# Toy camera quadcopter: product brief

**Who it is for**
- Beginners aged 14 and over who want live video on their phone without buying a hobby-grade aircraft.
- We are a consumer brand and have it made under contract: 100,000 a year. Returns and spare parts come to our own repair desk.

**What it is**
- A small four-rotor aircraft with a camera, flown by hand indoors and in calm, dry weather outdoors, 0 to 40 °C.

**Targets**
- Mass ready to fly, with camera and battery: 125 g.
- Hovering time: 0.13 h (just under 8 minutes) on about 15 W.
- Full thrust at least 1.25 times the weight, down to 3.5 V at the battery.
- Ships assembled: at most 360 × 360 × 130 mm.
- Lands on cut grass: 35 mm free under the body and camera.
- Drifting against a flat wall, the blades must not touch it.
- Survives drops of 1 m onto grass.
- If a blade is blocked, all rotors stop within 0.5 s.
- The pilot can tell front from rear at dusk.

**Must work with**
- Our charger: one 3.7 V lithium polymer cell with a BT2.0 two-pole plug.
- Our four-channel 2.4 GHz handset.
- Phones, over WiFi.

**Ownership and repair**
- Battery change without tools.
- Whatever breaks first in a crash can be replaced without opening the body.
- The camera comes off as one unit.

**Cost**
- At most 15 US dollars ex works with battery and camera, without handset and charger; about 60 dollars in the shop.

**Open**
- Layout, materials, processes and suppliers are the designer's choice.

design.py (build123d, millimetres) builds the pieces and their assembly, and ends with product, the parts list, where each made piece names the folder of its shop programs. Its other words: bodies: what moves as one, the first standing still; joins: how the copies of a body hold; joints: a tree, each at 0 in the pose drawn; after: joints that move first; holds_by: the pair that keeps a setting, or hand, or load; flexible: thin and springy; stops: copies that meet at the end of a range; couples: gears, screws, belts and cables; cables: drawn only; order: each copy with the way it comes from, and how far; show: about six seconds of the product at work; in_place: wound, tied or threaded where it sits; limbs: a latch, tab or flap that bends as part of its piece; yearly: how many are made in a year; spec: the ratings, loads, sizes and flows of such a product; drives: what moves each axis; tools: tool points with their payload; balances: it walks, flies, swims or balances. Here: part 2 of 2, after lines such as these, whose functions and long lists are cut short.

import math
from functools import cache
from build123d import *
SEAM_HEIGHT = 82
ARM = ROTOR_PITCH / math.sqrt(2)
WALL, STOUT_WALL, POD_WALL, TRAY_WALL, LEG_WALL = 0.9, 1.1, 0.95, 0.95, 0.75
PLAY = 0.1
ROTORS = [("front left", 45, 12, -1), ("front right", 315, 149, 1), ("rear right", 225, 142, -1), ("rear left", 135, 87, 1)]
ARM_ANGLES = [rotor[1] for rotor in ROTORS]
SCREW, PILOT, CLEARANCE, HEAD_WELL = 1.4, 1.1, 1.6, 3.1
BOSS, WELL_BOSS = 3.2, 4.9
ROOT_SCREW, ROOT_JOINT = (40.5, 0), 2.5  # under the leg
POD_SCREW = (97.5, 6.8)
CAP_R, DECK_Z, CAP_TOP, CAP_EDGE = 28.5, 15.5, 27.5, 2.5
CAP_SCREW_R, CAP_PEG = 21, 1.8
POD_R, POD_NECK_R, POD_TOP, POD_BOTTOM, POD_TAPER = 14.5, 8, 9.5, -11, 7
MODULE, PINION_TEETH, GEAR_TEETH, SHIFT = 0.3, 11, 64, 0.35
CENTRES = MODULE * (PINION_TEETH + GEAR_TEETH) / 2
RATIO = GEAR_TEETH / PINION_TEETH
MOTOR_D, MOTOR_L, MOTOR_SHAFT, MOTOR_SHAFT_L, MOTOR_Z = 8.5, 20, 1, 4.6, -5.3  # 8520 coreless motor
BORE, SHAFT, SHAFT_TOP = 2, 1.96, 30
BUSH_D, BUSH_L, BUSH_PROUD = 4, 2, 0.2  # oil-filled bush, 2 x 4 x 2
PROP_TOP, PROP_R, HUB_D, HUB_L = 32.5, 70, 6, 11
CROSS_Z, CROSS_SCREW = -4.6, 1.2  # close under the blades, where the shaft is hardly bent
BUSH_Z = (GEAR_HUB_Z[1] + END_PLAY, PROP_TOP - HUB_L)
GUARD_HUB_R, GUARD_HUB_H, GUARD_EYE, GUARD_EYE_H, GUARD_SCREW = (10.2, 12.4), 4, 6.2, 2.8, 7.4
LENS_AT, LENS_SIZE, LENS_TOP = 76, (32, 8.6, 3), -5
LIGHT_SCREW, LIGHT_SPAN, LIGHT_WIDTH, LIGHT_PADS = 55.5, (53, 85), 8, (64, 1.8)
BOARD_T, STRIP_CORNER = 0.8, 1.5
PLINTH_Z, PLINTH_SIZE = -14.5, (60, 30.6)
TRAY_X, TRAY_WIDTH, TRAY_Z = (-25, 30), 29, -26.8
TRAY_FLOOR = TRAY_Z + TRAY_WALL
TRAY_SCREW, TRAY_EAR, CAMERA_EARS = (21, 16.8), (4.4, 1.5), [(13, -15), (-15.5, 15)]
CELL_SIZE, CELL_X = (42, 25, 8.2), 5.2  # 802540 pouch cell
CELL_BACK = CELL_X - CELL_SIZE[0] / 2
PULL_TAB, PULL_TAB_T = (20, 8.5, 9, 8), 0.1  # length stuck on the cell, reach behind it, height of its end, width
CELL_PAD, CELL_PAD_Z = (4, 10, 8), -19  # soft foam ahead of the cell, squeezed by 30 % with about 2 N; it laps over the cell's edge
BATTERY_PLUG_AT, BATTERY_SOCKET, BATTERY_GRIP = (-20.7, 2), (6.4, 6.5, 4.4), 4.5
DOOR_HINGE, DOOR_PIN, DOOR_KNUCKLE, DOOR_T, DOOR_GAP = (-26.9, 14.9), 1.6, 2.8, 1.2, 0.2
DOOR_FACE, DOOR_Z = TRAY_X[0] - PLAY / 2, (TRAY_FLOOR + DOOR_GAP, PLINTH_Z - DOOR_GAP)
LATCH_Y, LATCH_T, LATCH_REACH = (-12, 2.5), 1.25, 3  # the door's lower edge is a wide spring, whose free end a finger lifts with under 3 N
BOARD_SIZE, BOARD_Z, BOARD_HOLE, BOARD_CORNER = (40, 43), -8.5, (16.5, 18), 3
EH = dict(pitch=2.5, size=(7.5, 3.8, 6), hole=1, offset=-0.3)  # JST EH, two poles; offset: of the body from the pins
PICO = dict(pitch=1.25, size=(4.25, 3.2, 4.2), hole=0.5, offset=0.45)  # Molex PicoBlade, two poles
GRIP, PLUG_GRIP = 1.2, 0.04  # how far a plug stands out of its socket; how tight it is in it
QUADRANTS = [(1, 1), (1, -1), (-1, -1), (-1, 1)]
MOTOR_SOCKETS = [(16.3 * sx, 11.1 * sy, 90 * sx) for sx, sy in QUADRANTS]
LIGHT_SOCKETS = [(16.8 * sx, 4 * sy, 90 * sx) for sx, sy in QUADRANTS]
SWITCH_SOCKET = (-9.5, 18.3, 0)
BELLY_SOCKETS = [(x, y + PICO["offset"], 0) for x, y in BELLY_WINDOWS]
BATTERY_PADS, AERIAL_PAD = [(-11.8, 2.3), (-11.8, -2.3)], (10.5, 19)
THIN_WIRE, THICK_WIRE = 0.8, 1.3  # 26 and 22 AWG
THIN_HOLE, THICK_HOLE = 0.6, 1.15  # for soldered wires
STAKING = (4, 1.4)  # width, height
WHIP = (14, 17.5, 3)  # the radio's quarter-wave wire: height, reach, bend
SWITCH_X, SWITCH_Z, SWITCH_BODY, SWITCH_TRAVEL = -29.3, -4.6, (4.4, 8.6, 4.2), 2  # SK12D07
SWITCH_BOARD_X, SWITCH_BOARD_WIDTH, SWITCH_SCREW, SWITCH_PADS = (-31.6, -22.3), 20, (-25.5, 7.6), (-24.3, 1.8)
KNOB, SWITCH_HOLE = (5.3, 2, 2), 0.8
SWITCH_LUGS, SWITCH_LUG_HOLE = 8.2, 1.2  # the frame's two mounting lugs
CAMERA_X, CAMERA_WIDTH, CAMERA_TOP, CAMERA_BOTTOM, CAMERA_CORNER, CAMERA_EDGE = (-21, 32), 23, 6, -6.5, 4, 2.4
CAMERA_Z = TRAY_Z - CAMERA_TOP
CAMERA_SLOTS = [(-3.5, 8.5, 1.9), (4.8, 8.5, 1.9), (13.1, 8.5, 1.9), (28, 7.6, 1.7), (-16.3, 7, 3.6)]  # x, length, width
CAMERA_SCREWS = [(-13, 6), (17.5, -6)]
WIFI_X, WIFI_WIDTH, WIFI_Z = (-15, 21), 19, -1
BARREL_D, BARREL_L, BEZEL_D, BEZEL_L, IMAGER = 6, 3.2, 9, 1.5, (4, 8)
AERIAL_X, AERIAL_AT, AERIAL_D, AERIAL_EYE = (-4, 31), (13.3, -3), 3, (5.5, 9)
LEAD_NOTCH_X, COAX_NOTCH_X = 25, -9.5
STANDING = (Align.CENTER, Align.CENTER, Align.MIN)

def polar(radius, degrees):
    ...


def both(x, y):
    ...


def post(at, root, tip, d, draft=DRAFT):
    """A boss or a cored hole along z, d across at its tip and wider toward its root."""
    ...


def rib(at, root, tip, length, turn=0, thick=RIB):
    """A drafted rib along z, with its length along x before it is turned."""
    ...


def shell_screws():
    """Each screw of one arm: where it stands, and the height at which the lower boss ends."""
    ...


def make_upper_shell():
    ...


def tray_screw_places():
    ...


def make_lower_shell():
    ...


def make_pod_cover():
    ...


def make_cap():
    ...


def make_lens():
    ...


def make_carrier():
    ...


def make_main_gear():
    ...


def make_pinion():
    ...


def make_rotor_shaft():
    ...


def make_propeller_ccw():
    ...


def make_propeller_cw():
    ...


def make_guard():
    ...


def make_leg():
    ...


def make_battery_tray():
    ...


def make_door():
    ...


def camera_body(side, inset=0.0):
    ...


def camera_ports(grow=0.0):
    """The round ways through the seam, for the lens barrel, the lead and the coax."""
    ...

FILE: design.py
def camera_half(side):
    """What both halves share: the wall, half the bezel, and notches for lead and coax."""
    with BuildPart() as half:
        add(camera_body(side))
        with Locations(Plane.YZ.offset(CAMERA_X[1] - 0.8)):
            Cone(BEZEL_D / 2, BEZEL_D / 2 - 0.5, BEZEL_L + 0.8, align=STANDING)
        add(camera_body(side, WALL), mode=Mode.SUBTRACT)
        add(camera_ports(), mode=Mode.SUBTRACT)
        split(bisect_by=Plane.XY, keep=Keep.TOP if side > 0 else Keep.BOTTOM)
    return half.part


def make_camera_lid():
    seat = WIFI_Z + BOARD_T
    with BuildPart() as ears:
        for x, y in CAMERA_EARS:
            add([post((x, y), 0, CAMERA_TOP, WELL_BOSS), rib((x, math.copysign(CAMERA_WIDTH / 2, y)), 0, CAMERA_TOP - CAMERA_EDGE, 3, 90, 2.4)])
        add(camera_body(1, WALL / 2), mode=Mode.SUBTRACT)
    with BuildPart() as lid:
        add([camera_half(1), ears.part, *[post(at, CAMERA_TOP - WALL / 2, seat, WELL_BOSS) for at in CAMERA_SCREWS]])
        add([post(at, CAMERA_TOP, seat + WALL, HEAD_WELL) for at in CAMERA_SCREWS], mode=Mode.SUBTRACT)
        add([post(at, 0, CAMERA_TOP - WALL, HEAD_WELL) for at in CAMERA_EARS], mode=Mode.SUBTRACT)
        with Locations([(*at, CAMERA_TOP) for at in CAMERA_SCREWS + CAMERA_EARS]):
            Hole(CLEARANCE / 2)
    return lid.part


def aerial_bore():
    return Solid.make_cylinder((AERIAL_D + PLAY) / 2, 10, Plane((AERIAL_EYE[0] - 2, *AERIAL_AT), z_dir=(1, 0, 0)))


def make_camera_case():
    floor, (y, z) = CAMERA_BOTTOM + WALL / 2, AERIAL_AT
    back = CAMERA_X[1] - WALL - 0.2 - IMAGER[0]
    with BuildPart() as case:
        add(camera_half(-1))
        with BuildSketch(Plane.YZ.offset(AERIAL_EYE[0])) as eye:
            Polygon((CAMERA_WIDTH / 2 - 0.7, 0), (CAMERA_WIDTH / 2 - 0.7, z - 2.4), (y + 2.4, z - 2.4), (y + 2.5, 0), align=None)
            fillet(eye.vertices().sort_by_distance((y + 3, z - 3))[0], 2)
        extrude(amount=AERIAL_EYE[1] - AERIAL_EYE[0])
        add(camera_body(-1, WALL), mode=Mode.SUBTRACT)
        add(aerial_bore(), mode=Mode.SUBTRACT)
        for at in CAMERA_SCREWS:
            add(post(at, floor, WIFI_Z, BOSS))
            add(post(at, WIFI_Z, WIFI_Z - 4.3, PILOT - 0.1), mode=Mode.SUBTRACT)
        for at in both(back + 2.2, IMAGER[1] / 2 + 0.6):  # the imager's pocket
            add(rib(at, floor, -1, 5.2))
        add(rib((back - 0.6, 0), floor, -1.5, IMAGER[1] + 2, 90))
        with BuildSketch(Plane.XY.offset(CAMERA_BOTTOM)):
            for x, length, width in CAMERA_SLOTS:
                with Locations((x, 0)):
                    SlotOverall(length, width, rotation=90)
        extrude(amount=WALL + 0.1, mode=Mode.SUBTRACT)
    return case.part


def pin_holes(socket, kind):
    x, y, turn = socket
    return [(x + dx, y + dy) for dx, dy in (polar(way * kind["pitch"] / 2, turn) for way in (-1, 1))]


def make_flight_board():
    with BuildPart() as board:
        with BuildSketch():
            RectangleRounded(*BOARD_SIZE, BOARD_CORNER)
            with GridLocations(2 * BOARD_HOLE[0], 2 * BOARD_HOLE[1], 2, 2):
                Circle(CLEARANCE / 2, mode=Mode.SUBTRACT)
            for kind, sockets in ((EH, MOTOR_SOCKETS), (PICO, [*LIGHT_SOCKETS, SWITCH_SOCKET, *BELLY_SOCKETS])):
                with Locations([at for socket in sockets for at in pin_holes(socket, kind)]):
                    Circle(kind["hole"] / 2, mode=Mode.SUBTRACT)
            for d, pads in ((THICK_HOLE, BATTERY_PADS), (THIN_HOLE, [AERIAL_PAD])):
                with Locations(pads):
                    Circle(d / 2, mode=Mode.SUBTRACT)
        extrude(amount=BOARD_T)
    return board.part


def make_light_board():
    with BuildPart() as board:
        with BuildSketch():
            with Locations((sum(LIGHT_SPAN) / 2, 0)):
                RectangleRounded(LIGHT_SPAN[1] - LIGHT_SPAN[0], LIGHT_WIDTH, STRIP_CORNER)
            with Locations((LIGHT_SCREW, 0)):
                Circle(CLEARANCE / 2, mode=Mode.SUBTRACT)
            with Locations(both(*LIGHT_PADS)):
                Circle(THIN_HOLE / 2, mode=Mode.SUBTRACT)
        extrude(amount=BOARD_T)
    return board.part


def make_switch_board():
    with BuildPart() as board:
        with BuildSketch():
            with Locations((sum(SWITCH_BOARD_X) / 2, 0)):
                RectangleRounded(SWITCH_BOARD_X[1] - SWITCH_BOARD_X[0], SWITCH_BOARD_WIDTH, STRIP_CORNER)
            with Locations(both(*SWITCH_SCREW)):
                Circle(CLEARANCE / 2, mode=Mode.SUBTRACT)
            with Locations((SWITCH_X, 0)), GridLocations(0, SWITCH_TRAVEL, 1, 3):
                Circle(SWITCH_HOLE / 2, mode=Mode.SUBTRACT)
            with Locations(both(SWITCH_X, SWITCH_LUGS / 2)):
                Circle(SWITCH_LUG_HOLE / 2, mode=Mode.SUBTRACT)
            with Locations(both(*SWITCH_PADS)):
                Circle(THIN_HOLE / 2, mode=Mode.SUBTRACT)
        extrude(amount=BOARD_T)
    return board.part


# Bought parts


def make_screw(length, d=SCREW):
    head = round(1.9 * d, 1)
    with BuildPart() as screw:
        with BuildSketch(Plane.XZ):
            Polygon((0, -length), (0.1 * d, -length), (d / 2, 0.8 * d - length), (d / 2, 0), (head / 2, 0), (head / 2, 0.48 * d), (0.35 * head, 0.83 * d), (0, 0.83 * d), align=None)
        revolve(axis=Axis.Z)
        with Locations((0, 0, 0.83 * d)):
            for turn in (0, 90):
                Box(1.1 * d, 0.25 * d, d, rotation=(0, 0, turn), mode=Mode.SUBTRACT)
    return screw.part


def make_bush():
    with BuildPart() as bush:
        Cylinder(BUSH_D / 2, BUSH_L, align=STANDING)
        Hole(BORE / 2)
        chamfer(bush.edges().filter_by(GeomType.CIRCLE), 0.1)
    return bush.part


def make_motor_can():
    """Can, magnet, two bearings and brush plate, from the front face."""
    r, bore = MOTOR_D / 2, MOTOR_SHAFT / 2 + 0.02
    with BuildPart() as can:
        with BuildSketch(Plane.XZ):
            Polygon((bore, 0), (r - 0.3, 0), (r, 0.3), (r, MOTOR_L), (0, MOTOR_L), (0, 19), (r - 0.45, 19), (r - 0.45, 0.6), (3.1, 0.6), (3.1, 14.5),
                    (bore, 14.5), (bore, 13), (1, 13), (1, 1.5), (bore, 1.5), align=None)
        revolve(axis=Axis.Z)
    return can.part


def make_motor_armature():
    """Shaft, tubular winding and commutator."""
    r = MOTOR_SHAFT / 2  # ordered with a knurl under the pinion, and drawn plain
    with BuildPart() as armature:
        with BuildSketch(Plane.XZ):
            Polygon((0, -MOTOR_SHAFT_L), (r, -MOTOR_SHAFT_L), (r, 14.7), (1.2, 14.7), (1.2, 15.2), (3.25, 15.2), (3.25, 1.5), (3.65, 1.5), (3.65, 16.2),
                    (0.9, 16.2), (0.9, 18.9), (0, 18.9), align=None)
        revolve(axis=Axis.Z)
    return armature.part


def make_socket(kind):
    length, width, high = kind["size"]
    with BuildPart() as socket:
        with Locations((0, kind["offset"])):
            Box(length, width, high, align=STANDING)
            with Locations((0, 0, 1)):
                Box(length - 1, width - 1, high, align=STANDING, mode=Mode.SUBTRACT)
                with Locations((0, width / 2, 0)):
                    Box(1.1, 1.2, high, align=STANDING, mode=Mode.SUBTRACT)
        with GridLocations(kind["pitch"], 0, 2, 1):
            Cylinder(kind["hole"] / 2 - 0.08, 2 * BOARD_T + 0.2)
    return socket.part


def make_plug(kind):
    length, width, high = kind["size"]
    with BuildPart() as plug, Locations((0, kind["offset"])):
        with Locations((0, 0, 1)):
            Box(length - 1 + PLUG_GRIP, width - 1, high - 1, align=STANDING)
            with Locations((0, width / 2 - 0.5, 0)):  # key
                Box(1, 0.8, high - 1, align=STANDING)
        with Locations((0, 0, high)):
            Box(length - 0.2, width - 0.6, GRIP, align=STANDING)
    return plug.part


def make_switch():
    with BuildPart() as switch:
        Box(*SWITCH_BODY, align=STANDING)
        with Locations((-1, 0, SWITCH_BODY[2] / 2)):
            Box(3, KNOB[1] + SWITCH_TRAVEL, KNOB[2] + 0.1, mode=Mode.SUBTRACT)
        with Locations((0, 0, SWITCH_BODY[2] / 2)):
            Box(1.3, KNOB[1] + SWITCH_TRAVEL + 2.4, KNOB[2] + 0.1, mode=Mode.SUBTRACT)
        with GridLocations(0, SWITCH_TRAVEL, 1, 3):
            Cylinder(0.3, 2 * BOARD_T + 0.2)
        with GridLocations(0, SWITCH_LUGS, 1, 2):
            Box(0.9, 0.3, 2 * BOARD_T + 0.2)
    return switch.part


def make_switch_knob():
    with BuildPart() as knob, Locations((0, 0, SWITCH_BODY[2] / 2)):
        Box(KNOB[0] + 1.5, *KNOB[1:], align=(Align.MAX, Align.CENTER, Align.CENTER))
        Box(1.2, KNOB[1] + 2, KNOB[2])
    return knob.part


def make_cell():
    with BuildPart() as cell:
        Box(*CELL_SIZE, align=STANDING)
        fillet(cell.edges().filter_by(Axis.X), 2)
    return cell.part


def make_pull_tab():
    """From the cell's rear face: stuck on its top, it runs down and under the connector, and stands up behind the door."""
    (stuck, reach, high, width), t, top = PULL_TAB, PULL_TAB_T, CELL_SIZE[2]
    with BuildPart() as tab:
        with BuildSketch(Plane.XZ):
            Polygon((0, 0), (0, top), (stuck, top), (stuck, top + t), (-t, top + t), (-t, t), (t - reach, t), (t - reach, high), (-reach, high), (-reach, 0), align=None)
        extrude(amount=width / 2, both=True)
    return tab.part


def make_cell_pad():
    with BuildPart() as pad:
        Box(*CELL_PAD, align=(Align.MAX, Align.CENTER, Align.CENTER))
    return pad.part


def make_staking():
    """A bead of glue under the flight board that takes the pull off the cell lead's solder joints."""
    with BuildPart() as bead:
        with BuildSketch():
            SlotCenterToCenter(2 * BATTERY_PADS[0][1], STAKING[0], rotation=90)
            with Locations(both(0, BATTERY_PADS[0][1])):
                Circle(THICK_WIRE / 2 + 0.3, mode=Mode.SUBTRACT)
        extrude(amount=-STAKING[1])
    return bead.part


def make_battery_socket():  # the connector's outline only
    width, length, high = BATTERY_SOCKET
    with BuildPart() as socket:
        Box(width, length, high, align=(Align.CENTER, Align.MIN, Align.MIN))
        with Locations((0, 0, 0.6)):
            Box(width - 1.2, 4, high - 1.2, align=(Align.CENTER, Align.MIN, Align.MIN), mode=Mode.SUBTRACT)
            Box(1.2, 4, high, align=(Align.CENTER, Align.MIN, Align.MIN), mode=Mode.SUBTRACT)
    return socket.part


def make_battery_plug():
    width, _, high = BATTERY_SOCKET
    with BuildPart() as plug, Locations((0, 4, 0.6)):
        Box(width - 1.2 + PLUG_GRIP, 4 + BATTERY_GRIP, high - 1.2, align=(Align.CENTER, Align.MAX, Align.MIN))
        Box(1.1, 4 + BATTERY_GRIP, high - 0.6, align=(Align.CENTER, Align.MAX, Align.MIN))
    return plug.part


def make_wifi_board():
    with BuildPart() as board:
        with Locations((sum(WIFI_X) / 2, 0)):
            Box(WIFI_X[1] - WIFI_X[0], WIFI_WIDTH, BOARD_T, align=STANDING)
        with Locations(CAMERA_SCREWS):
            Hole(CLEARANCE / 2)
        # radio module, processor, ribbon socket, memory, coil
        for x, y, z, size in ((-7, -3, BOARD_T, (12, 11, 1.6)), (7, 1, BOARD_T, (8, 8, 1)), (18.5, 3, BOARD_T, (4, 11, 1.2)), (5, 2, -1.6, (5, 5, 1.6)), (-4, -4, -2, (4, 4, 2))):
            with Locations((x, y, z)):
                Box(*size, align=STANDING)
    return board.part


def make_imager():
    """It looks along +z."""
    with BuildPart() as imager:
        Box(IMAGER[1], IMAGER[1], IMAGER[0], align=(Align.CENTER, Align.CENTER, Align.MAX))
        Cylinder(BARREL_D / 2, BARREL_L, align=STANDING)
        with Locations((0, 0, BARREL_L)):
            CounterSinkHole(0.9, 2.2, 1, 130)
    return imager.part


def make_whip():
    high, reach, bend = WHIP
    with BuildPart() as whip:
        with BuildLine(Plane.XZ):
            FilletPolyline((0, 0), (0, high), (-reach, high), radius=bend)
        with BuildSketch():
            Circle(THIN_WIRE / 2)
        sweep()
        Cylinder(THIN_HOLE / 2 - 0.08, 2 * BOARD_T + 0.2)  # the bare end
    return whip.part


def make_aerial():
    with BuildPart() as aerial:
        with Locations(Plane.YZ):
            Cylinder(AERIAL_D / 2, AERIAL_X[1] - AERIAL_X[0], align=STANDING)
        fillet(aerial.edges().filter_by(GeomType.CIRCLE), 0.6)
    return aerial.part


# Places

AIRFRAME = Pos(0, 0, SEAM_HEIGHT)
FLIP = Rot(180, 0, 0)
ARMS = [AIRFRAME * Rot(0, 0, angle) for angle in ARM_ANGLES]
PODS = [arm * Pos(ARM, 0, 0) for arm in ARMS]
MOTORS = [pod * Pos(-CENTRES, 0, 0) for pod in PODS]
SPUN = [pod * Rot(0, 0, blades - angle) for pod, (_, angle, blades, _) in zip(PODS, ROTORS)]
HUBS = [rotor * Pos(0, 0, PROP_TOP) for rotor in SPUN]
CAMERA = AIRFRAME * Pos(0, 0, CAMERA_Z)
on_board = lambda x, y, turn: AIRFRAME * Pos(x, y, BOARD_Z + BOARD_T) * Rot(0, 0, turn)
under_board = lambda x, y, turn: AIRFRAME * Pos(x, y, BOARD_Z) * Rot(0, 0, turn) * FLIP
SMALL_SOCKETS = [on_board(*s) for s in (*LIGHT_SOCKETS, SWITCH_SOCKET)] + [under_board(*s) for s in BELLY_SOCKETS]
BATTERY_PLUG = AIRFRAME * Pos(*BATTERY_PLUG_AT, TRAY_FLOOR + PULL_TAB_T)
FRONT_WALL = AIRFRAME * Pos(TRAY_X[1] - TRAY_WALL, 0, PLINTH_Z + TRAY_WALL) * Rot(0, 1, 0)
LONG_SCREWS = [arm * Pos(*at, joint - WALL) * FLIP for arm in ARMS for at, joint in shell_screws()]
SCREW_PLACES = {
    "cap": [AIRFRAME * Pos(*at, DECK_Z - WALL) * FLIP for at in both(0, CAP_SCREW_R)],
    "tray": [AIRFRAME * Pos(*at, PLINTH_Z - TRAY_EAR[1]) * FLIP for at in tray_screw_places()],
    "guards": [pod * Pos(GUARD_SCREW, 0, POD_TOP + 1.5) for pod in PODS],
    "camera case": [CAMERA * Pos(*at, WIFI_Z + BOARD_T + WALL) for at in CAMERA_SCREWS]}
SHORT_SCREW_PLACES = {
    "lights": [arm * Pos(LIGHT_SCREW, 0, LENS_TOP + BOARD_T) for arm in ARMS],
    "flight board": [on_board(sx * BOARD_HOLE[0], sy * BOARD_HOLE[1], 0) for sx, sy in QUADRANTS],
    "switch board": [AIRFRAME * Pos(*at, SWITCH_Z) for at in both(*SWITCH_SCREW)],
    "camera": [AIRFRAME * Pos(*at, TRAY_Z - WALL) * FLIP for at in CAMERA_EARS]}

if __name__ == "__main__":
    cover, lens, leg, guard, carrier, light_board = make_pod_cover(), make_lens(), make_leg(), make_guard(), make_carrier(), make_light_board()
    bush, shaft, gear, pinion, can, armature = make_bush(), make_rotor_shaft(), make_main_gear(), make_pinion(), make_motor_can(), make_motor_armature()
    ccw, cw = make_propeller_ccw(), make_propeller_cw()
    motor_socket, motor_plug, small_socket, small_plug = make_socket(EH), make_plug(EH), make_socket(PICO), make_plug(PICO)
    long_screw, screw, short_screw, cross_screw = make_screw(6), make_screw(5), make_screw(4), make_screw(5, CROSS_SCREW)
    assembly = Compound(children=[
        AIRFRAME * make_lower_shell(),  # Lower shell-1
        AIRFRAME * make_upper_shell(),  # Upper shell-1
        AIRFRAME * make_cap(),  # Cap-1
        *[arm * cover for arm in ARMS],  # Pod cover
        *[arm * lens for arm in ARMS],  # Lens
        *[arm * leg for arm in ARMS],  # Leg
        *[pod * guard for pod in PODS],  # Guard
        *[pod * carrier for pod in PODS],  # Carrier
        *[pod * Pos(0, 0, z) * bush for pod in PODS for z in (BUSH_Z[0], BUSH_Z[1] - BUSH_L)],  # Bush
        *[rotor * shaft for rotor in SPUN],  # Rotor shaft
        *[pod * Rot(0, 0, 180 / GEAR_TEETH) * gear for pod in PODS],  # Main gear
        *[motor * pinion for motor in MOTORS],  # Pinion
        *[motor * Pos(0, 0, MOTOR_Z) * can for motor in MOTORS[0::2]],  # CW motor can
        *[motor * Pos(0, 0, MOTOR_Z) * can for motor in MOTORS[1::2]],  # CCW motor can
        *[motor * Pos(0, 0, MOTOR_Z) * armature for motor in MOTORS[0::2]],  # CW motor armature
        *[motor * Pos(0, 0, MOTOR_Z) * armature for motor in MOTORS[1::2]],  # CCW motor armature
        HUBS[0] * cw,  # Red propeller CW-1
        HUBS[1] * ccw,  # Red propeller CCW-1
        HUBS[2] * cw,  # White propeller CW-1
        HUBS[3] * ccw,  # White propeller CCW-1
        AIRFRAME * make_battery_tray(),  # Battery tray-1
        AIRFRAME * make_door(),  # Door-1
        AIRFRAME * Pos(CELL_X, 0, TRAY_FLOOR) * make_cell(),  # Cell-1
        AIRFRAME * Pos(CELL_BACK, 0, TRAY_FLOOR) * make_pull_tab(),  # Pull tab-1
        FRONT_WALL * Pos(0, 0, CELL_PAD_Z - PLINTH_Z - TRAY_WALL) * make_cell_pad(),  # Cell pad-1
        BATTERY_PLUG * make_battery_socket(),  # Battery socket-1
        BATTERY_PLUG * make_battery_plug(),  # Battery plug-1
        AIRFRAME * Pos(0, 0, BOARD_Z) * make_flight_board(),  # Flight board-1
        on_board(*AERIAL_PAD, 0) * make_whip(),  # Wire aerial-1
        AIRFRAME * Pos(BATTERY_PADS[0][0], 0, BOARD_Z) * make_staking(),  # Lead staking-1
        *[on_board(*s) * motor_socket for s in MOTOR_SOCKETS],  # Motor socket
        *[on_board(*s) * motor_plug for s in MOTOR_SOCKETS],  # Motor plug
        *[place * small_socket for place in SMALL_SOCKETS],  # Small socket
        *[place * small_plug for place in SMALL_SOCKETS[:-1]],  # Small plug
        *[arm * Pos(0, 0, LENS_TOP + BOARD_T) * FLIP * light_board for arm in ARMS[:2]],  # Red light board
        *[arm * Pos(0, 0, LENS_TOP + BOARD_T) * FLIP * light_board for arm in ARMS[2:]],  # Green light board
        AIRFRAME * Pos(0, 0, SWITCH_Z - BOARD_T) * make_switch_board(),  # Switch board-1
        AIRFRAME * Pos(SWITCH_X, 0, SWITCH_Z) * make_switch(),  # Switch-1
        AIRFRAME * Pos(SWITCH_X, SWITCH_TRAVEL / 2, SWITCH_Z) * make_switch_knob(),  # Switch knob-1
        CAMERA * make_camera_lid(),  # Camera lid-1
        CAMERA * make_camera_case(),  # Camera case-1
        CAMERA * Pos(0, 0, WIFI_Z) * make_wifi_board(),  # WiFi board-1
        CAMERA * Pos(CAMERA_X[1] - WALL - 0.2, 0, 0) * Rot(0, 90, 0) * make_imager(),  # Imager-1
        CAMERA * Pos(AERIAL_X[0], *AERIAL_AT) * make_aerial(),  # Aerial-1
        *[place * long_screw for place in LONG_SCREWS],  # Shell screw
        *[place * screw for places in SCREW_PLACES.values() for place in places],  # Screw
        *[place * short_screw for places in SHORT_SCREW_PLACES.values() for place in places],  # Short screw
        *[hub * Pos(0, 0.5 - HUB_D / 2, CROSS_Z) * Rot(90, 0, 0) * cross_screw for hub in HUBS],  # Propeller screw
    ])


def wire(d, colour, place, way):
    """A wire of the airframe through (point, direction) pairs that are given in the frame of place."""
    turn = Location((0, 0, 0), place.orientation)
    through = [["airframe", (place * Pos(at)).position, (turn * Pos(Vector(heading).normalized())).position] for at, heading in way]
    return {"d": d, "finish": f"{colour} plastic", "through": [[body, [round(v, 2) for v in at], [round(v, 3) for v in heading]] for body, at, heading in through]}


def arm_wires(k):
    """The motor pair and the light pair of one arm, from their plugs on the flight board."""
    side = -QUADRANTS[k][0] * QUADRANTS[k][1]
    inward = lambda at: Vector(at).rotate(Axis.Z, -ARM_ANGLES[k])
    pins = lambda socket, kind: [inward((*at, BOARD_Z + BOARD_T + kind["size"][2] + GRIP)) for at in pin_holes(socket, kind)]  # plus, minus
    can, wires = ARM - CENTRES, []
    for pin, lane, colour in zip(pins(MOTOR_SOCKETS[k], EH), (-1, 1), ("red", "blue") if ROTORS[k][3] < 0 else ("white", "black")):
        y = 0.6 * lane
        wires.append(wire(THIN_WIRE, colour, ARMS[k], [
            (pin, UP), ((26, side * 4.2 + y, 5.5), ALONG), ((ROOT_SCREW[0], side * 4.4 + y, 5.5), ALONG), ((62, y, 4.5), ALONG), ((can - 11, y, 4.5), ALONG),
            ((can - 6.1, y, 9.5), UP), ((can - 6.1, y, MOTOR_Z + MOTOR_L - 0.3), UP), ((can - 3.3, 1.5 * y, MOTOR_Z + MOTOR_L + 2.7), ALONG), ((can - 0.5, 2 * y, MOTOR_Z + MOTOR_L), DOWN)]))
    for pin, lane, colour in zip(pins(LIGHT_SOCKETS[k], PICO), (-1, 1), ("yellow", "black")):
        y = side * 8.4 + 0.6 * lane
        wires.append(wire(THIN_WIRE, colour, ARMS[k], [
            (pin, UP), ((21, y, 3), ALONG), ((ROOT_SCREW[0], y - side * 1.5, 2.5), ALONG), ((LIGHT_PADS[0] - 5, lane * LIGHT_PADS[1], 0.8), ALONG),
            ((LIGHT_PADS[0], lane * LIGHT_PADS[1], LENS_TOP + BOARD_T), DOWN)]))
    return wires


def body_wires():
    """Cell, switch and camera leads. The cell's are about 27 mm long and the board's 50, so that the connector is joined and parted outside the bay."""
    plug_z, small_plug, wires = TRAY_FLOOR + PULL_TAB_T + BATTERY_SOCKET[2] / 2, PICO["size"][2] + GRIP, []
    plug_end, socket_end, bend = BATTERY_PLUG_AT[1] - BATTERY_GRIP, BATTERY_PLUG_AT[1] + BATTERY_SOCKET[1], 3 * THICK_WIRE
    for way, colour in ((1, "red"), (-1, "black")):
        pole, x, slack = way < 0, BATTERY_PLUG_AT[0] + 0.8 * way, BOARD_Z - 3.3 - 0.7 * way
        pad_x, pad_y = BATTERY_PADS[pole]
        wires += [
            wire(THICK_WIRE, colour, AIRFRAME, [((CELL_BACK, 9 - 0.8 * way, plug_z + bend), BACK), ((x, 4, plug_z + 1.4 * bend), (0, -1, 0.6)), ((x, plug_end, plug_z + 2 * bend), RIGHT),
                                                ((x, plug_end - bend, plug_z + bend), DOWN), ((x, plug_end, plug_z), LEFT)]),
            wire(THICK_WIRE, colour, AIRFRAME, [((x, socket_end, plug_z), LEFT), ((x, socket_end + bend, plug_z + bend), UP), ((x, socket_end + bend, slack - bend), UP),
                                                ((x + bend, socket_end + bend, slack), ALONG), ((-6.5, socket_end + bend, slack), ALONG), ((-1 - 0.8 * way, 6.5 + way, slack), RIGHT),
                                                ((pad_x + bend, pad_y, BOARD_Z - bend), BACK), ((pad_x, pad_y, BOARD_Z), UP)]),
            wire(THIN_WIRE, colour, AIRFRAME, [((SWITCH_PADS[0], way * SWITCH_PADS[1], SWITCH_Z), UP), ((-17, 9 + 0.7 * way, 10), (1, 1.1, 0)),
                                               ((*pin_holes(SWITCH_SOCKET, PICO)[pole], BOARD_Z + BOARD_T + small_plug), DOWN)]),
            wire(THIN_WIRE, colour, AIRFRAME, [((WIFI_X[1], -7 - 0.5 * way, CAMERA_Z + WIFI_Z + BOARD_T / 2), ALONG), ((LEAD_NOTCH_X - THIN_WIRE / 2 * way, -CAMERA_WIDTH / 2, CAMERA_Z), RIGHT),
                                               ((17, -24.5 + 0.5 * way, CAMERA_Z + 1.5), (-1, -0.35, 0.4)), ((8 - 0.6 * way, -23, -22), (-0.35, 0.7, 1)),
                                               ((*pin_holes(BELLY_SOCKETS[0], PICO)[pole], BOARD_Z - small_plug), UP)])]
    return wires + [
        wire(THIN_WIRE, "black", CAMERA, [((COAX_NOTCH_X + 1.5, 2.5, 0.6), LEFT), ((COAX_NOTCH_X, CAMERA_WIDTH / 2 - 0.5, 0.2), LEFT), ((COAX_NOTCH_X + 2, 13.9, -1.2), (1, 0.2, -0.9)),
                                          ((AERIAL_X[0], *AERIAL_AT), (1, -0.25, -0.2))]),
        wire(0.3, "orange", CAMERA, [((WIFI_X[1] - 0.5, 2, 0.5), ALONG), ((CAMERA_X[1] - WALL - 0.2 - IMAGER[0], 1, 1.5), ALONG)])]


def copies(name, numbers):
    return [f"{name}-{n}" for n in numbers]


def screws(name, places, where):
    """The copies of a screw that stand at one named place."""
    before = sum(len(p) for p in list(places.values())[:list(places).index(where)])
    return copies(name, range(before + 1, before + len(places[where]) + 1))


def put(names, way=None, travel=40):
    return {"put": names, "from": way, "travel": travel} if way else {"put": names}


def motor_part(part, n):
    """Rotor n's motor; seen from its shaft's end, it turns as its rotor does from above."""
    return f"{'CW' if ROTORS[n - 1][3] < 0 else 'CCW'} motor {part}-{(n + 1) // 2}"


def drive_steps(n):
    """One rotor drive, built aside."""
    return [{"group": f"motor {n}", "steps": [put([motor_part("can", n), motor_part("armature", n)]), put([f"Pinion-{n}"], DOWN, 8)]},
            {"group": f"spindle {n}", "steps": [put([f"Rotor shaft-{n}"]), put([f"Main gear-{n}"], UP, 45)]},
            {"group": f"drive {n}", "steps": [put([f"Carrier-{n}"]), put([f"Bush-{2 * n - 1}"], DOWN, 8), put([f"Bush-{2 * n}"], UP, 8),
                                              put([f"@motor {n}"], UP, 35), put([f"@spindle {n}"], DOWN, 45)]}]


UP, DOWN, ALONG, BACK, LEFT, RIGHT = (0, 0, 1), (0, 0, -1), (1, 0, 0), (-1, 0, 0), (0, 1, 0), (0, -1, 0)
FOUR = (1, 2, 3, 4)
PROPELLERS = ["Red propeller CW-1", "Red propeller CCW-1", "White propeller CW-1", "White propeller CCW-1"]
LIGHT_BOARDS = copies("Red light board", (1, 2)) + copies("Green light board", (1, 2))
DOOR_OPEN, LATCH_PRESSED = 142, 5.5
POD_SCREWS = [f"Shell screw-{n}" for n, (at, _) in enumerate(shell_screws() * len(ARMS), 1) if at[0] == POD_SCREW[0]]
moulded = lambda folder, material, finish="white plastic": {"folder": folder, "material": material, "finish": finish}
bought = lambda name, material, finish, grams: {"bought": name, "material": material, "finish": finish, "grams": grams}
MOTOR = "coreless motor 8520 {} with knurled shaft, 3.7 V 2 A, 50000 rpm, 0.4 ohm"
SWITCH = "slide switch SK12D07 with detent, 0.3 A"

product = {
    "name": "Toy camera quadcopter",
    "yearly": 100000,
    "pieces": {
        "Lower shell": moulded("lower_shell", "ABS"),
        "Upper shell": moulded("upper_shell", "ABS"),
        "Cap": moulded("cap", "ABS"),
        "Pod cover": moulded("pod_cover", "ABS"),
        "Lens": moulded("lens", "PS", "clear"),
        "Leg": moulded("leg", "PP"),
        "Guard": moulded("guard", "PP"),
        "Carrier": moulded("carrier", "PP-GF30"),
        "Main gear": moulded("main_gear", "acetal (POM)"),
        "Pinion": moulded("pinion", "PA6"),
        "Red propeller CW": moulded("propeller_cw", "PP", "#d8302c plastic"),
        "Red propeller CCW": moulded("propeller_ccw", "PP", "#d8302c plastic"),
        "White propeller CW": moulded("propeller_cw", "PP"),
        "White propeller CCW": moulded("propeller_ccw", "PP"),
        "Battery tray": moulded("battery_tray", "ABS"),
        "Door": moulded("door", "ABS"),
        "Camera lid": moulded("camera_lid", "ABS"),
        "Camera case": moulded("camera_case", "ABS"),
        "Rotor shaft": {"folder": "rotor_shaft", "material": "stainless steel 420", "finish": "stainless steel"},
        "Flight board": {"folder": "flight_board", "material": "FR4", "finish": "green plastic"},
        "Red light board": {"folder": "red_light_board", "material": "FR4", "finish": "white plastic"},
        "Green light board": {"folder": "green_light_board", "material": "FR4", "finish": "white plastic"},
        "Switch board": {"folder": "switch_board", "material": "FR4", "finish": "green plastic"},
        **{f"{hand} motor can": bought(MOTOR.format(hand), "steel", "nickel", 4) for hand in ("CW", "CCW")},
        **{f"{hand} motor armature": bought(MOTOR.format(hand), "copper", "copper", 0.9) for hand in ("CW", "CCW")},
        "Bush": bought("oil-filled sintered bronze bush 2 x 4 x 2", "sintered bronze", "bronze", 0.13),
        "Cell": bought("lithium polymer cell 802540, 3.7 V 650 mAh 25C, with protection board and thermistor", "lithium polymer", "aluminium", 16),
        "Pull tab": {**bought("self-adhesive PET pull tab 8 x 46 x 0.1", "PET", "white plastic", 0.05), "flexible": True},
        "Cell pad": bought("self-adhesive soft polyurethane foam pad 10 x 8 x 4", "foam", "black foam", 0.02),
        "Battery socket": bought("battery connector socket BT2.0, 2 poles, 9 A", "PA6", "white plastic", 0.2),
        "Battery plug": bought("battery connector plug BT2.0, 2 poles, 9 A", "PA6", "white plastic", 0.15),
        "Motor socket": bought("JST EH header B2B-EH-A, 3 A", "PA6", "white plastic", 0.16),
        "Motor plug": bought("JST EH plug EHR-2, 3 A", "PA6", "white plastic", 0.12),
        "Small socket": bought("Molex PicoBlade header 53047-0210, 1 A", "PA6", "white plastic", 0.05),
        "Small plug": bought("Molex PicoBlade plug 51021-0200, 1 A", "PA6", "white plastic", 0.04),
        "Switch": bought(SWITCH, "steel", "nickel", 0.35),
        "Switch knob": bought(SWITCH, "PA6", "black plastic", 0.05),
        "WiFi board": bought("WiFi video transmitter module, 3.7 V 1 W", "FR4", "blue plastic", 2.4),
        "Imager": bought("VGA camera module with lens and ribbon", "PC", "black plastic", 0.5),
        "Aerial": bought("2.4 GHz sleeve aerial with coax", "PVC", "black plastic", 0.5),
        "Wire aerial": bought("2.4 GHz wire aerial, 31 mm", "copper", "black plastic", 0.05),
        "Lead staking": bought("bead of epoxy resin", "resin", "black plastic", 0.04),
        "Shell screw": {"bought": "TAPPING 1.4x6"},
        "Screw": {"bought": "TAPPING 1.4x5"},
        "Short screw": {"bought": "TAPPING 1.4x4"},
        "Propeller screw": {"bought": "TAPPING 1.2x5"}},
    "bodies": {
        "airframe": ["Lower shell-1"],
        **{f"{name} rotor": [PROPELLERS[n - 1], f"Rotor shaft-{n}", f"Main gear-{n}", f"Propeller screw-{n}"] for n, (name, *_) in zip(FOUR, ROTORS)},
        **{f"{name} armature": [motor_part("armature", n), f"Pinion-{n}"] for n, (name, *_) in zip(FOUR, ROTORS)},
        "door": ["Door-1"],
        "knob": ["Switch knob-1"]},
    "joins": [
        *[[f"Bush-{b}", f"Carrier-{n}", "press"] for n in FOUR for b in (2 * n - 1, 2 * n)],
        *[[f"{a}-{n}", f"{b}-{n}", "press"] for n in FOUR for a, b in (("Main gear", "Rotor shaft"), ("Motor plug", "Motor socket"))],
        *[[motor_part("can", n), f"Carrier-{n}", "press"] for n in FOUR],
        *[[f"Pinion-{n}", motor_part("armature", n), "press"] for n in FOUR],
        *[[leg, "Lower shell-1", "snap"] for leg in copies("Leg", FOUR)],
        *[[socket, "Flight board-1", "solder"] for socket in copies("Motor socket", FOUR) + copies("Small socket", range(1, 8))],
        *[[f"Small plug-{n}", f"Small socket-{n}", "press"] for n in range(1, 7)],
        ["Switch-1", "Switch board-1", "solder"],
        ["Wire aerial-1", "Flight board-1", "solder"],
        ["Battery plug-1", "Battery socket-1", "press"],  # all plugs are held by their contacts' springs, and pull out by hand
        ["Cell pad-1", "Battery tray-1", "glue"],
        ["Pull tab-1", "Cell-1", "glue"],
        ["Lead staking-1", "Flight board-1", "glue"],
        ["Aerial-1", "Camera case-1", "glue"]],
    "joints": [
        *[{"name": f"{name} rotor", "type": "hinge", "on": "airframe", "moves": f"{name} rotor", "at": pod.position, "axis": UP} for (name, *_), pod in zip(ROTORS, PODS)],
        *[{"name": f"{name} motor", "type": "hinge", "on": "airframe", "moves": f"{name} armature", "at": motor.position, "axis": UP} for (name, *_), motor in zip(ROTORS, MOTORS)],
        {"name": "door", "type": "hinge", "on": "airframe", "moves": "door", "at": [*DOOR_HINGE, SEAM_HEIGHT + DOOR_Z[0]], "axis": DOWN, "range": [0, DOOR_OPEN],
         "after": {"latch": LATCH_PRESSED}, "holds_by": ["Door-1", "Battery tray-1"]},  # once the latch is pressed, the pad pushes the cell, and the cell the door, past the catch
        {"name": "power switch", "type": "slide", "on": "airframe", "moves": "knob", "at": [SWITCH_X, 0, SEAM_HEIGHT + SWITCH_Z + SWITCH_BODY[2] / 2], "axis": RIGHT,
         "range": [0, SWITCH_TRAVEL], "holds_by": ["Switch knob-1", "Switch-1"]}],
    "limbs": [{"name": "latch", "of": "Door-1", "box": [[-PLINTH_SIZE[0] / 2, LATCH_Y[0] - 1, TRAY_Z], [CELL_BACK, LATCH_Y[1] - 0.5, DOOR_Z[0] + LATCH_T + 0.3]],
               "at": [DOOR_FACE, LATCH_Y[1], SEAM_HEIGHT + DOOR_Z[0] + LATCH_T / 2], "axis": BACK, "range": [0, LATCH_PRESSED]}],
    "stops": [{"joint": "door", "at": 0, "between": ["Door-1", "Battery tray-1"]}, {"joint": "door", "at": DOOR_OPEN, "between": ["Door-1", "Leg-4"]},
              *[{"joint": "power switch", "at": at, "between": ["Switch knob-1", "Switch-1"]} for at in (0, SWITCH_TRAVEL)]],
    "couples": [{"follows": f"{name} motor", "drive": f"{name} rotor", "ratio": -RATIO, "between": [f"Pinion-{n}", f"Main gear-{n}"]} for n, (name, *_) in zip(FOUR, ROTORS)],
    # The motor gives 0.69 mN m an ampere above its idle 0.15 A; through 64 : 11 at 90 % that is 4.9 mN m at 1.5 A and 6.7 mN m at 2 A.
    # Hover takes 4600 rpm, 3.9 mN m and 1.25 A. Each motor's circuit has 0.48 ohm with leads, switch and shunt, and the supply 0.06.
    # Full throttle gives 6000 rpm and 2.4 N (1.7 times the weight) down to 4 V of the cell, 5700 rpm and 2.1 N at 3.7 V, and 2 N at 3.5 V.
    "drives": [{"joint": f"{name} rotor", "by": [motor_part("can", n), motor_part("armature", n)], "rated": 0.0049, "peak": 0.0067, "speed": 36000, "brake": False}
               for n, (name, *_) in zip(FOUR, ROTORS)],
    "tools": [{"on": "Battery tray-1", "at": [0, 0, SEAM_HEIGHT + TRAY_Z], "payload_kg": 0.008}],
    "balances": True,
    # Rails
    #   VBAT: the cell, 3.7 V, 16 A at most, 8.5 A at full throttle; 22 AWG pair through the battery plug to J1.
    #   VCAM: VBAT through the 0.5 A resettable fuse F2, to both belly sockets.
    #   VSW:  VBAT through the 0.5 A resettable fuse F1 and the slide switch (pair to J10), 0.1 A; it feeds the regulator and the lights.
    #         Switched off, the gates fall, and rotors and belly sockets lose their return.
    #   +3V:  regulator U4, 40 mA; processor U1, motion sensor U2 (I2C), radio U3 (SPI, wire aerial on J13).
    # Loads
    #   Motors 1 to 4, 2 A each: J2 to J5 (3 A), low-side MOSFETs Q1 to Q4 (5 A, 20 A in pulses) with flywheel diodes, pulsed by timers of U1; one pair along each arm.
    #     A blocked motor would draw 7 A. U1 reads the shunts R16 to R19 every millisecond and holds each motor to 2 A. Current and duty give it the speed:
    #     if a driven rotor stays under 1500 rpm for 0.2 s, U1 stops all four until the throttle is closed. The winding has then warmed by 3 K.
    #   Lights 1 to 4, 20 mA each: J6 to J9, switched together by Q5; one pair along each arm.
    #   Camera, 0.3 A: belly socket J11, switched by Q6; a pair looped outside. J12 is the spare belly socket.
    #   There are no brakes, encoders, fans or stop button.
    "cables": [*[w for k in range(len(ROTORS)) for w in arm_wires(k)], *body_wires()],

    "order": [
        *[step for n in FOUR for step in drive_steps(n)],
        {"group": "flight board", "steps": [put(["Flight board-1"]), put(copies("Motor socket", FOUR) + copies("Small socket", range(1, 6)) + ["Wire aerial-1"], UP, 10), put(copies("Small socket", (6, 7)), DOWN, 10),
                                            {"put": ["Lead staking-1"], "in_place": "poured"}]},
        {"group": "switch", "steps": [put(["Switch board-1"]), put(["Switch-1", "Switch knob-1"], UP, 10)]},
        {"group": "battery connector", "steps": [put(["Battery socket-1"]), put(["Battery plug-1"], RIGHT, 10)]},
        {"group": "battery", "steps": [put(["Cell-1"]), put(["Pull tab-1"], UP, 15), put(["@battery connector"], UP, 15)]},
        {"group": "bay", "steps": [put(["Battery tray-1"]), put(["Cell pad-1"], BACK, 60), put(["@battery"], BACK, 60), put(["Door-1"], UP, 15)]},
        {"group": "top", "steps": [put(["Upper shell-1"]), put(["Cap-1"], UP, 15), put(screws("Screw", SCREW_PLACES, "cap"), DOWN, 25)]},
        {"group": "camera", "steps": [put(["Camera case-1"]), put(["Aerial-1"], ALONG), put(["WiFi board-1", "Imager-1"], UP, 15), put(["Camera lid-1"], UP, 15),
                                      put(screws("Screw", SCREW_PLACES, "camera case"), UP, 15)]},
        put(["Lower shell-1"]),
        put(["@bay"], DOWN), put(screws("Screw", SCREW_PLACES, "tray"), DOWN),
        put(copies("Lens", FOUR), UP), put(LIGHT_BOARDS, UP), put(screws("Short screw", SHORT_SCREW_PLACES, "lights"), UP),
        put(["@flight board"], UP), put(screws("Short screw", SHORT_SCREW_PLACES, "flight board"), UP),
        put(["@switch"], UP), put(screws("Short screw", SHORT_SCREW_PLACES, "switch board"), UP),
        *[put([f"@drive {n}"], UP) for n in FOUR],
        put(copies("Motor plug", FOUR) + copies("Small plug", range(1, 6)), UP),
        put(copies("Pod cover", FOUR), UP), put(POD_SCREWS, DOWN),
        put(["@top"], UP), put([screw for screw in copies("Shell screw", range(1, len(LONG_SCREWS) + 1)) if screw not in POD_SCREWS], DOWN),
        put(copies("Guard", FOUR), UP), put(screws("Screw", SCREW_PLACES, "guards"), UP),
        put(PROPELLERS, UP), *[put([f"Propeller screw-{n}"], [*polar(1, blades - 90), 0], 12) for n, (_, _, blades, _) in zip(FOUR, ROTORS)],
        put(["@camera"], DOWN), put(screws("Short screw", SHORT_SCREW_PLACES, "camera"), DOWN), put(["Small plug-6"], DOWN),
        put(copies("Leg", FOUR), DOWN)],
    "show": [{"move": {"power switch": SWITCH_TRAVEL}, "seconds": 0.5}, {"light": True, "seconds": 0.5},
             {"move": {f"{name} rotor": 360 * hand for name, _, _, hand in ROTORS}, "seconds": 1.5},
             {"move": {f"{name} rotor": 2520 * hand for name, _, _, hand in ROTORS}, "seconds": 3.5, "steady": True}],
    # It draws 15 W in hover and 31 W at full throttle.
    "spec": {"grams": 125, "volts": 3.7, "watts": 15, "run_hours": 0.13},
}
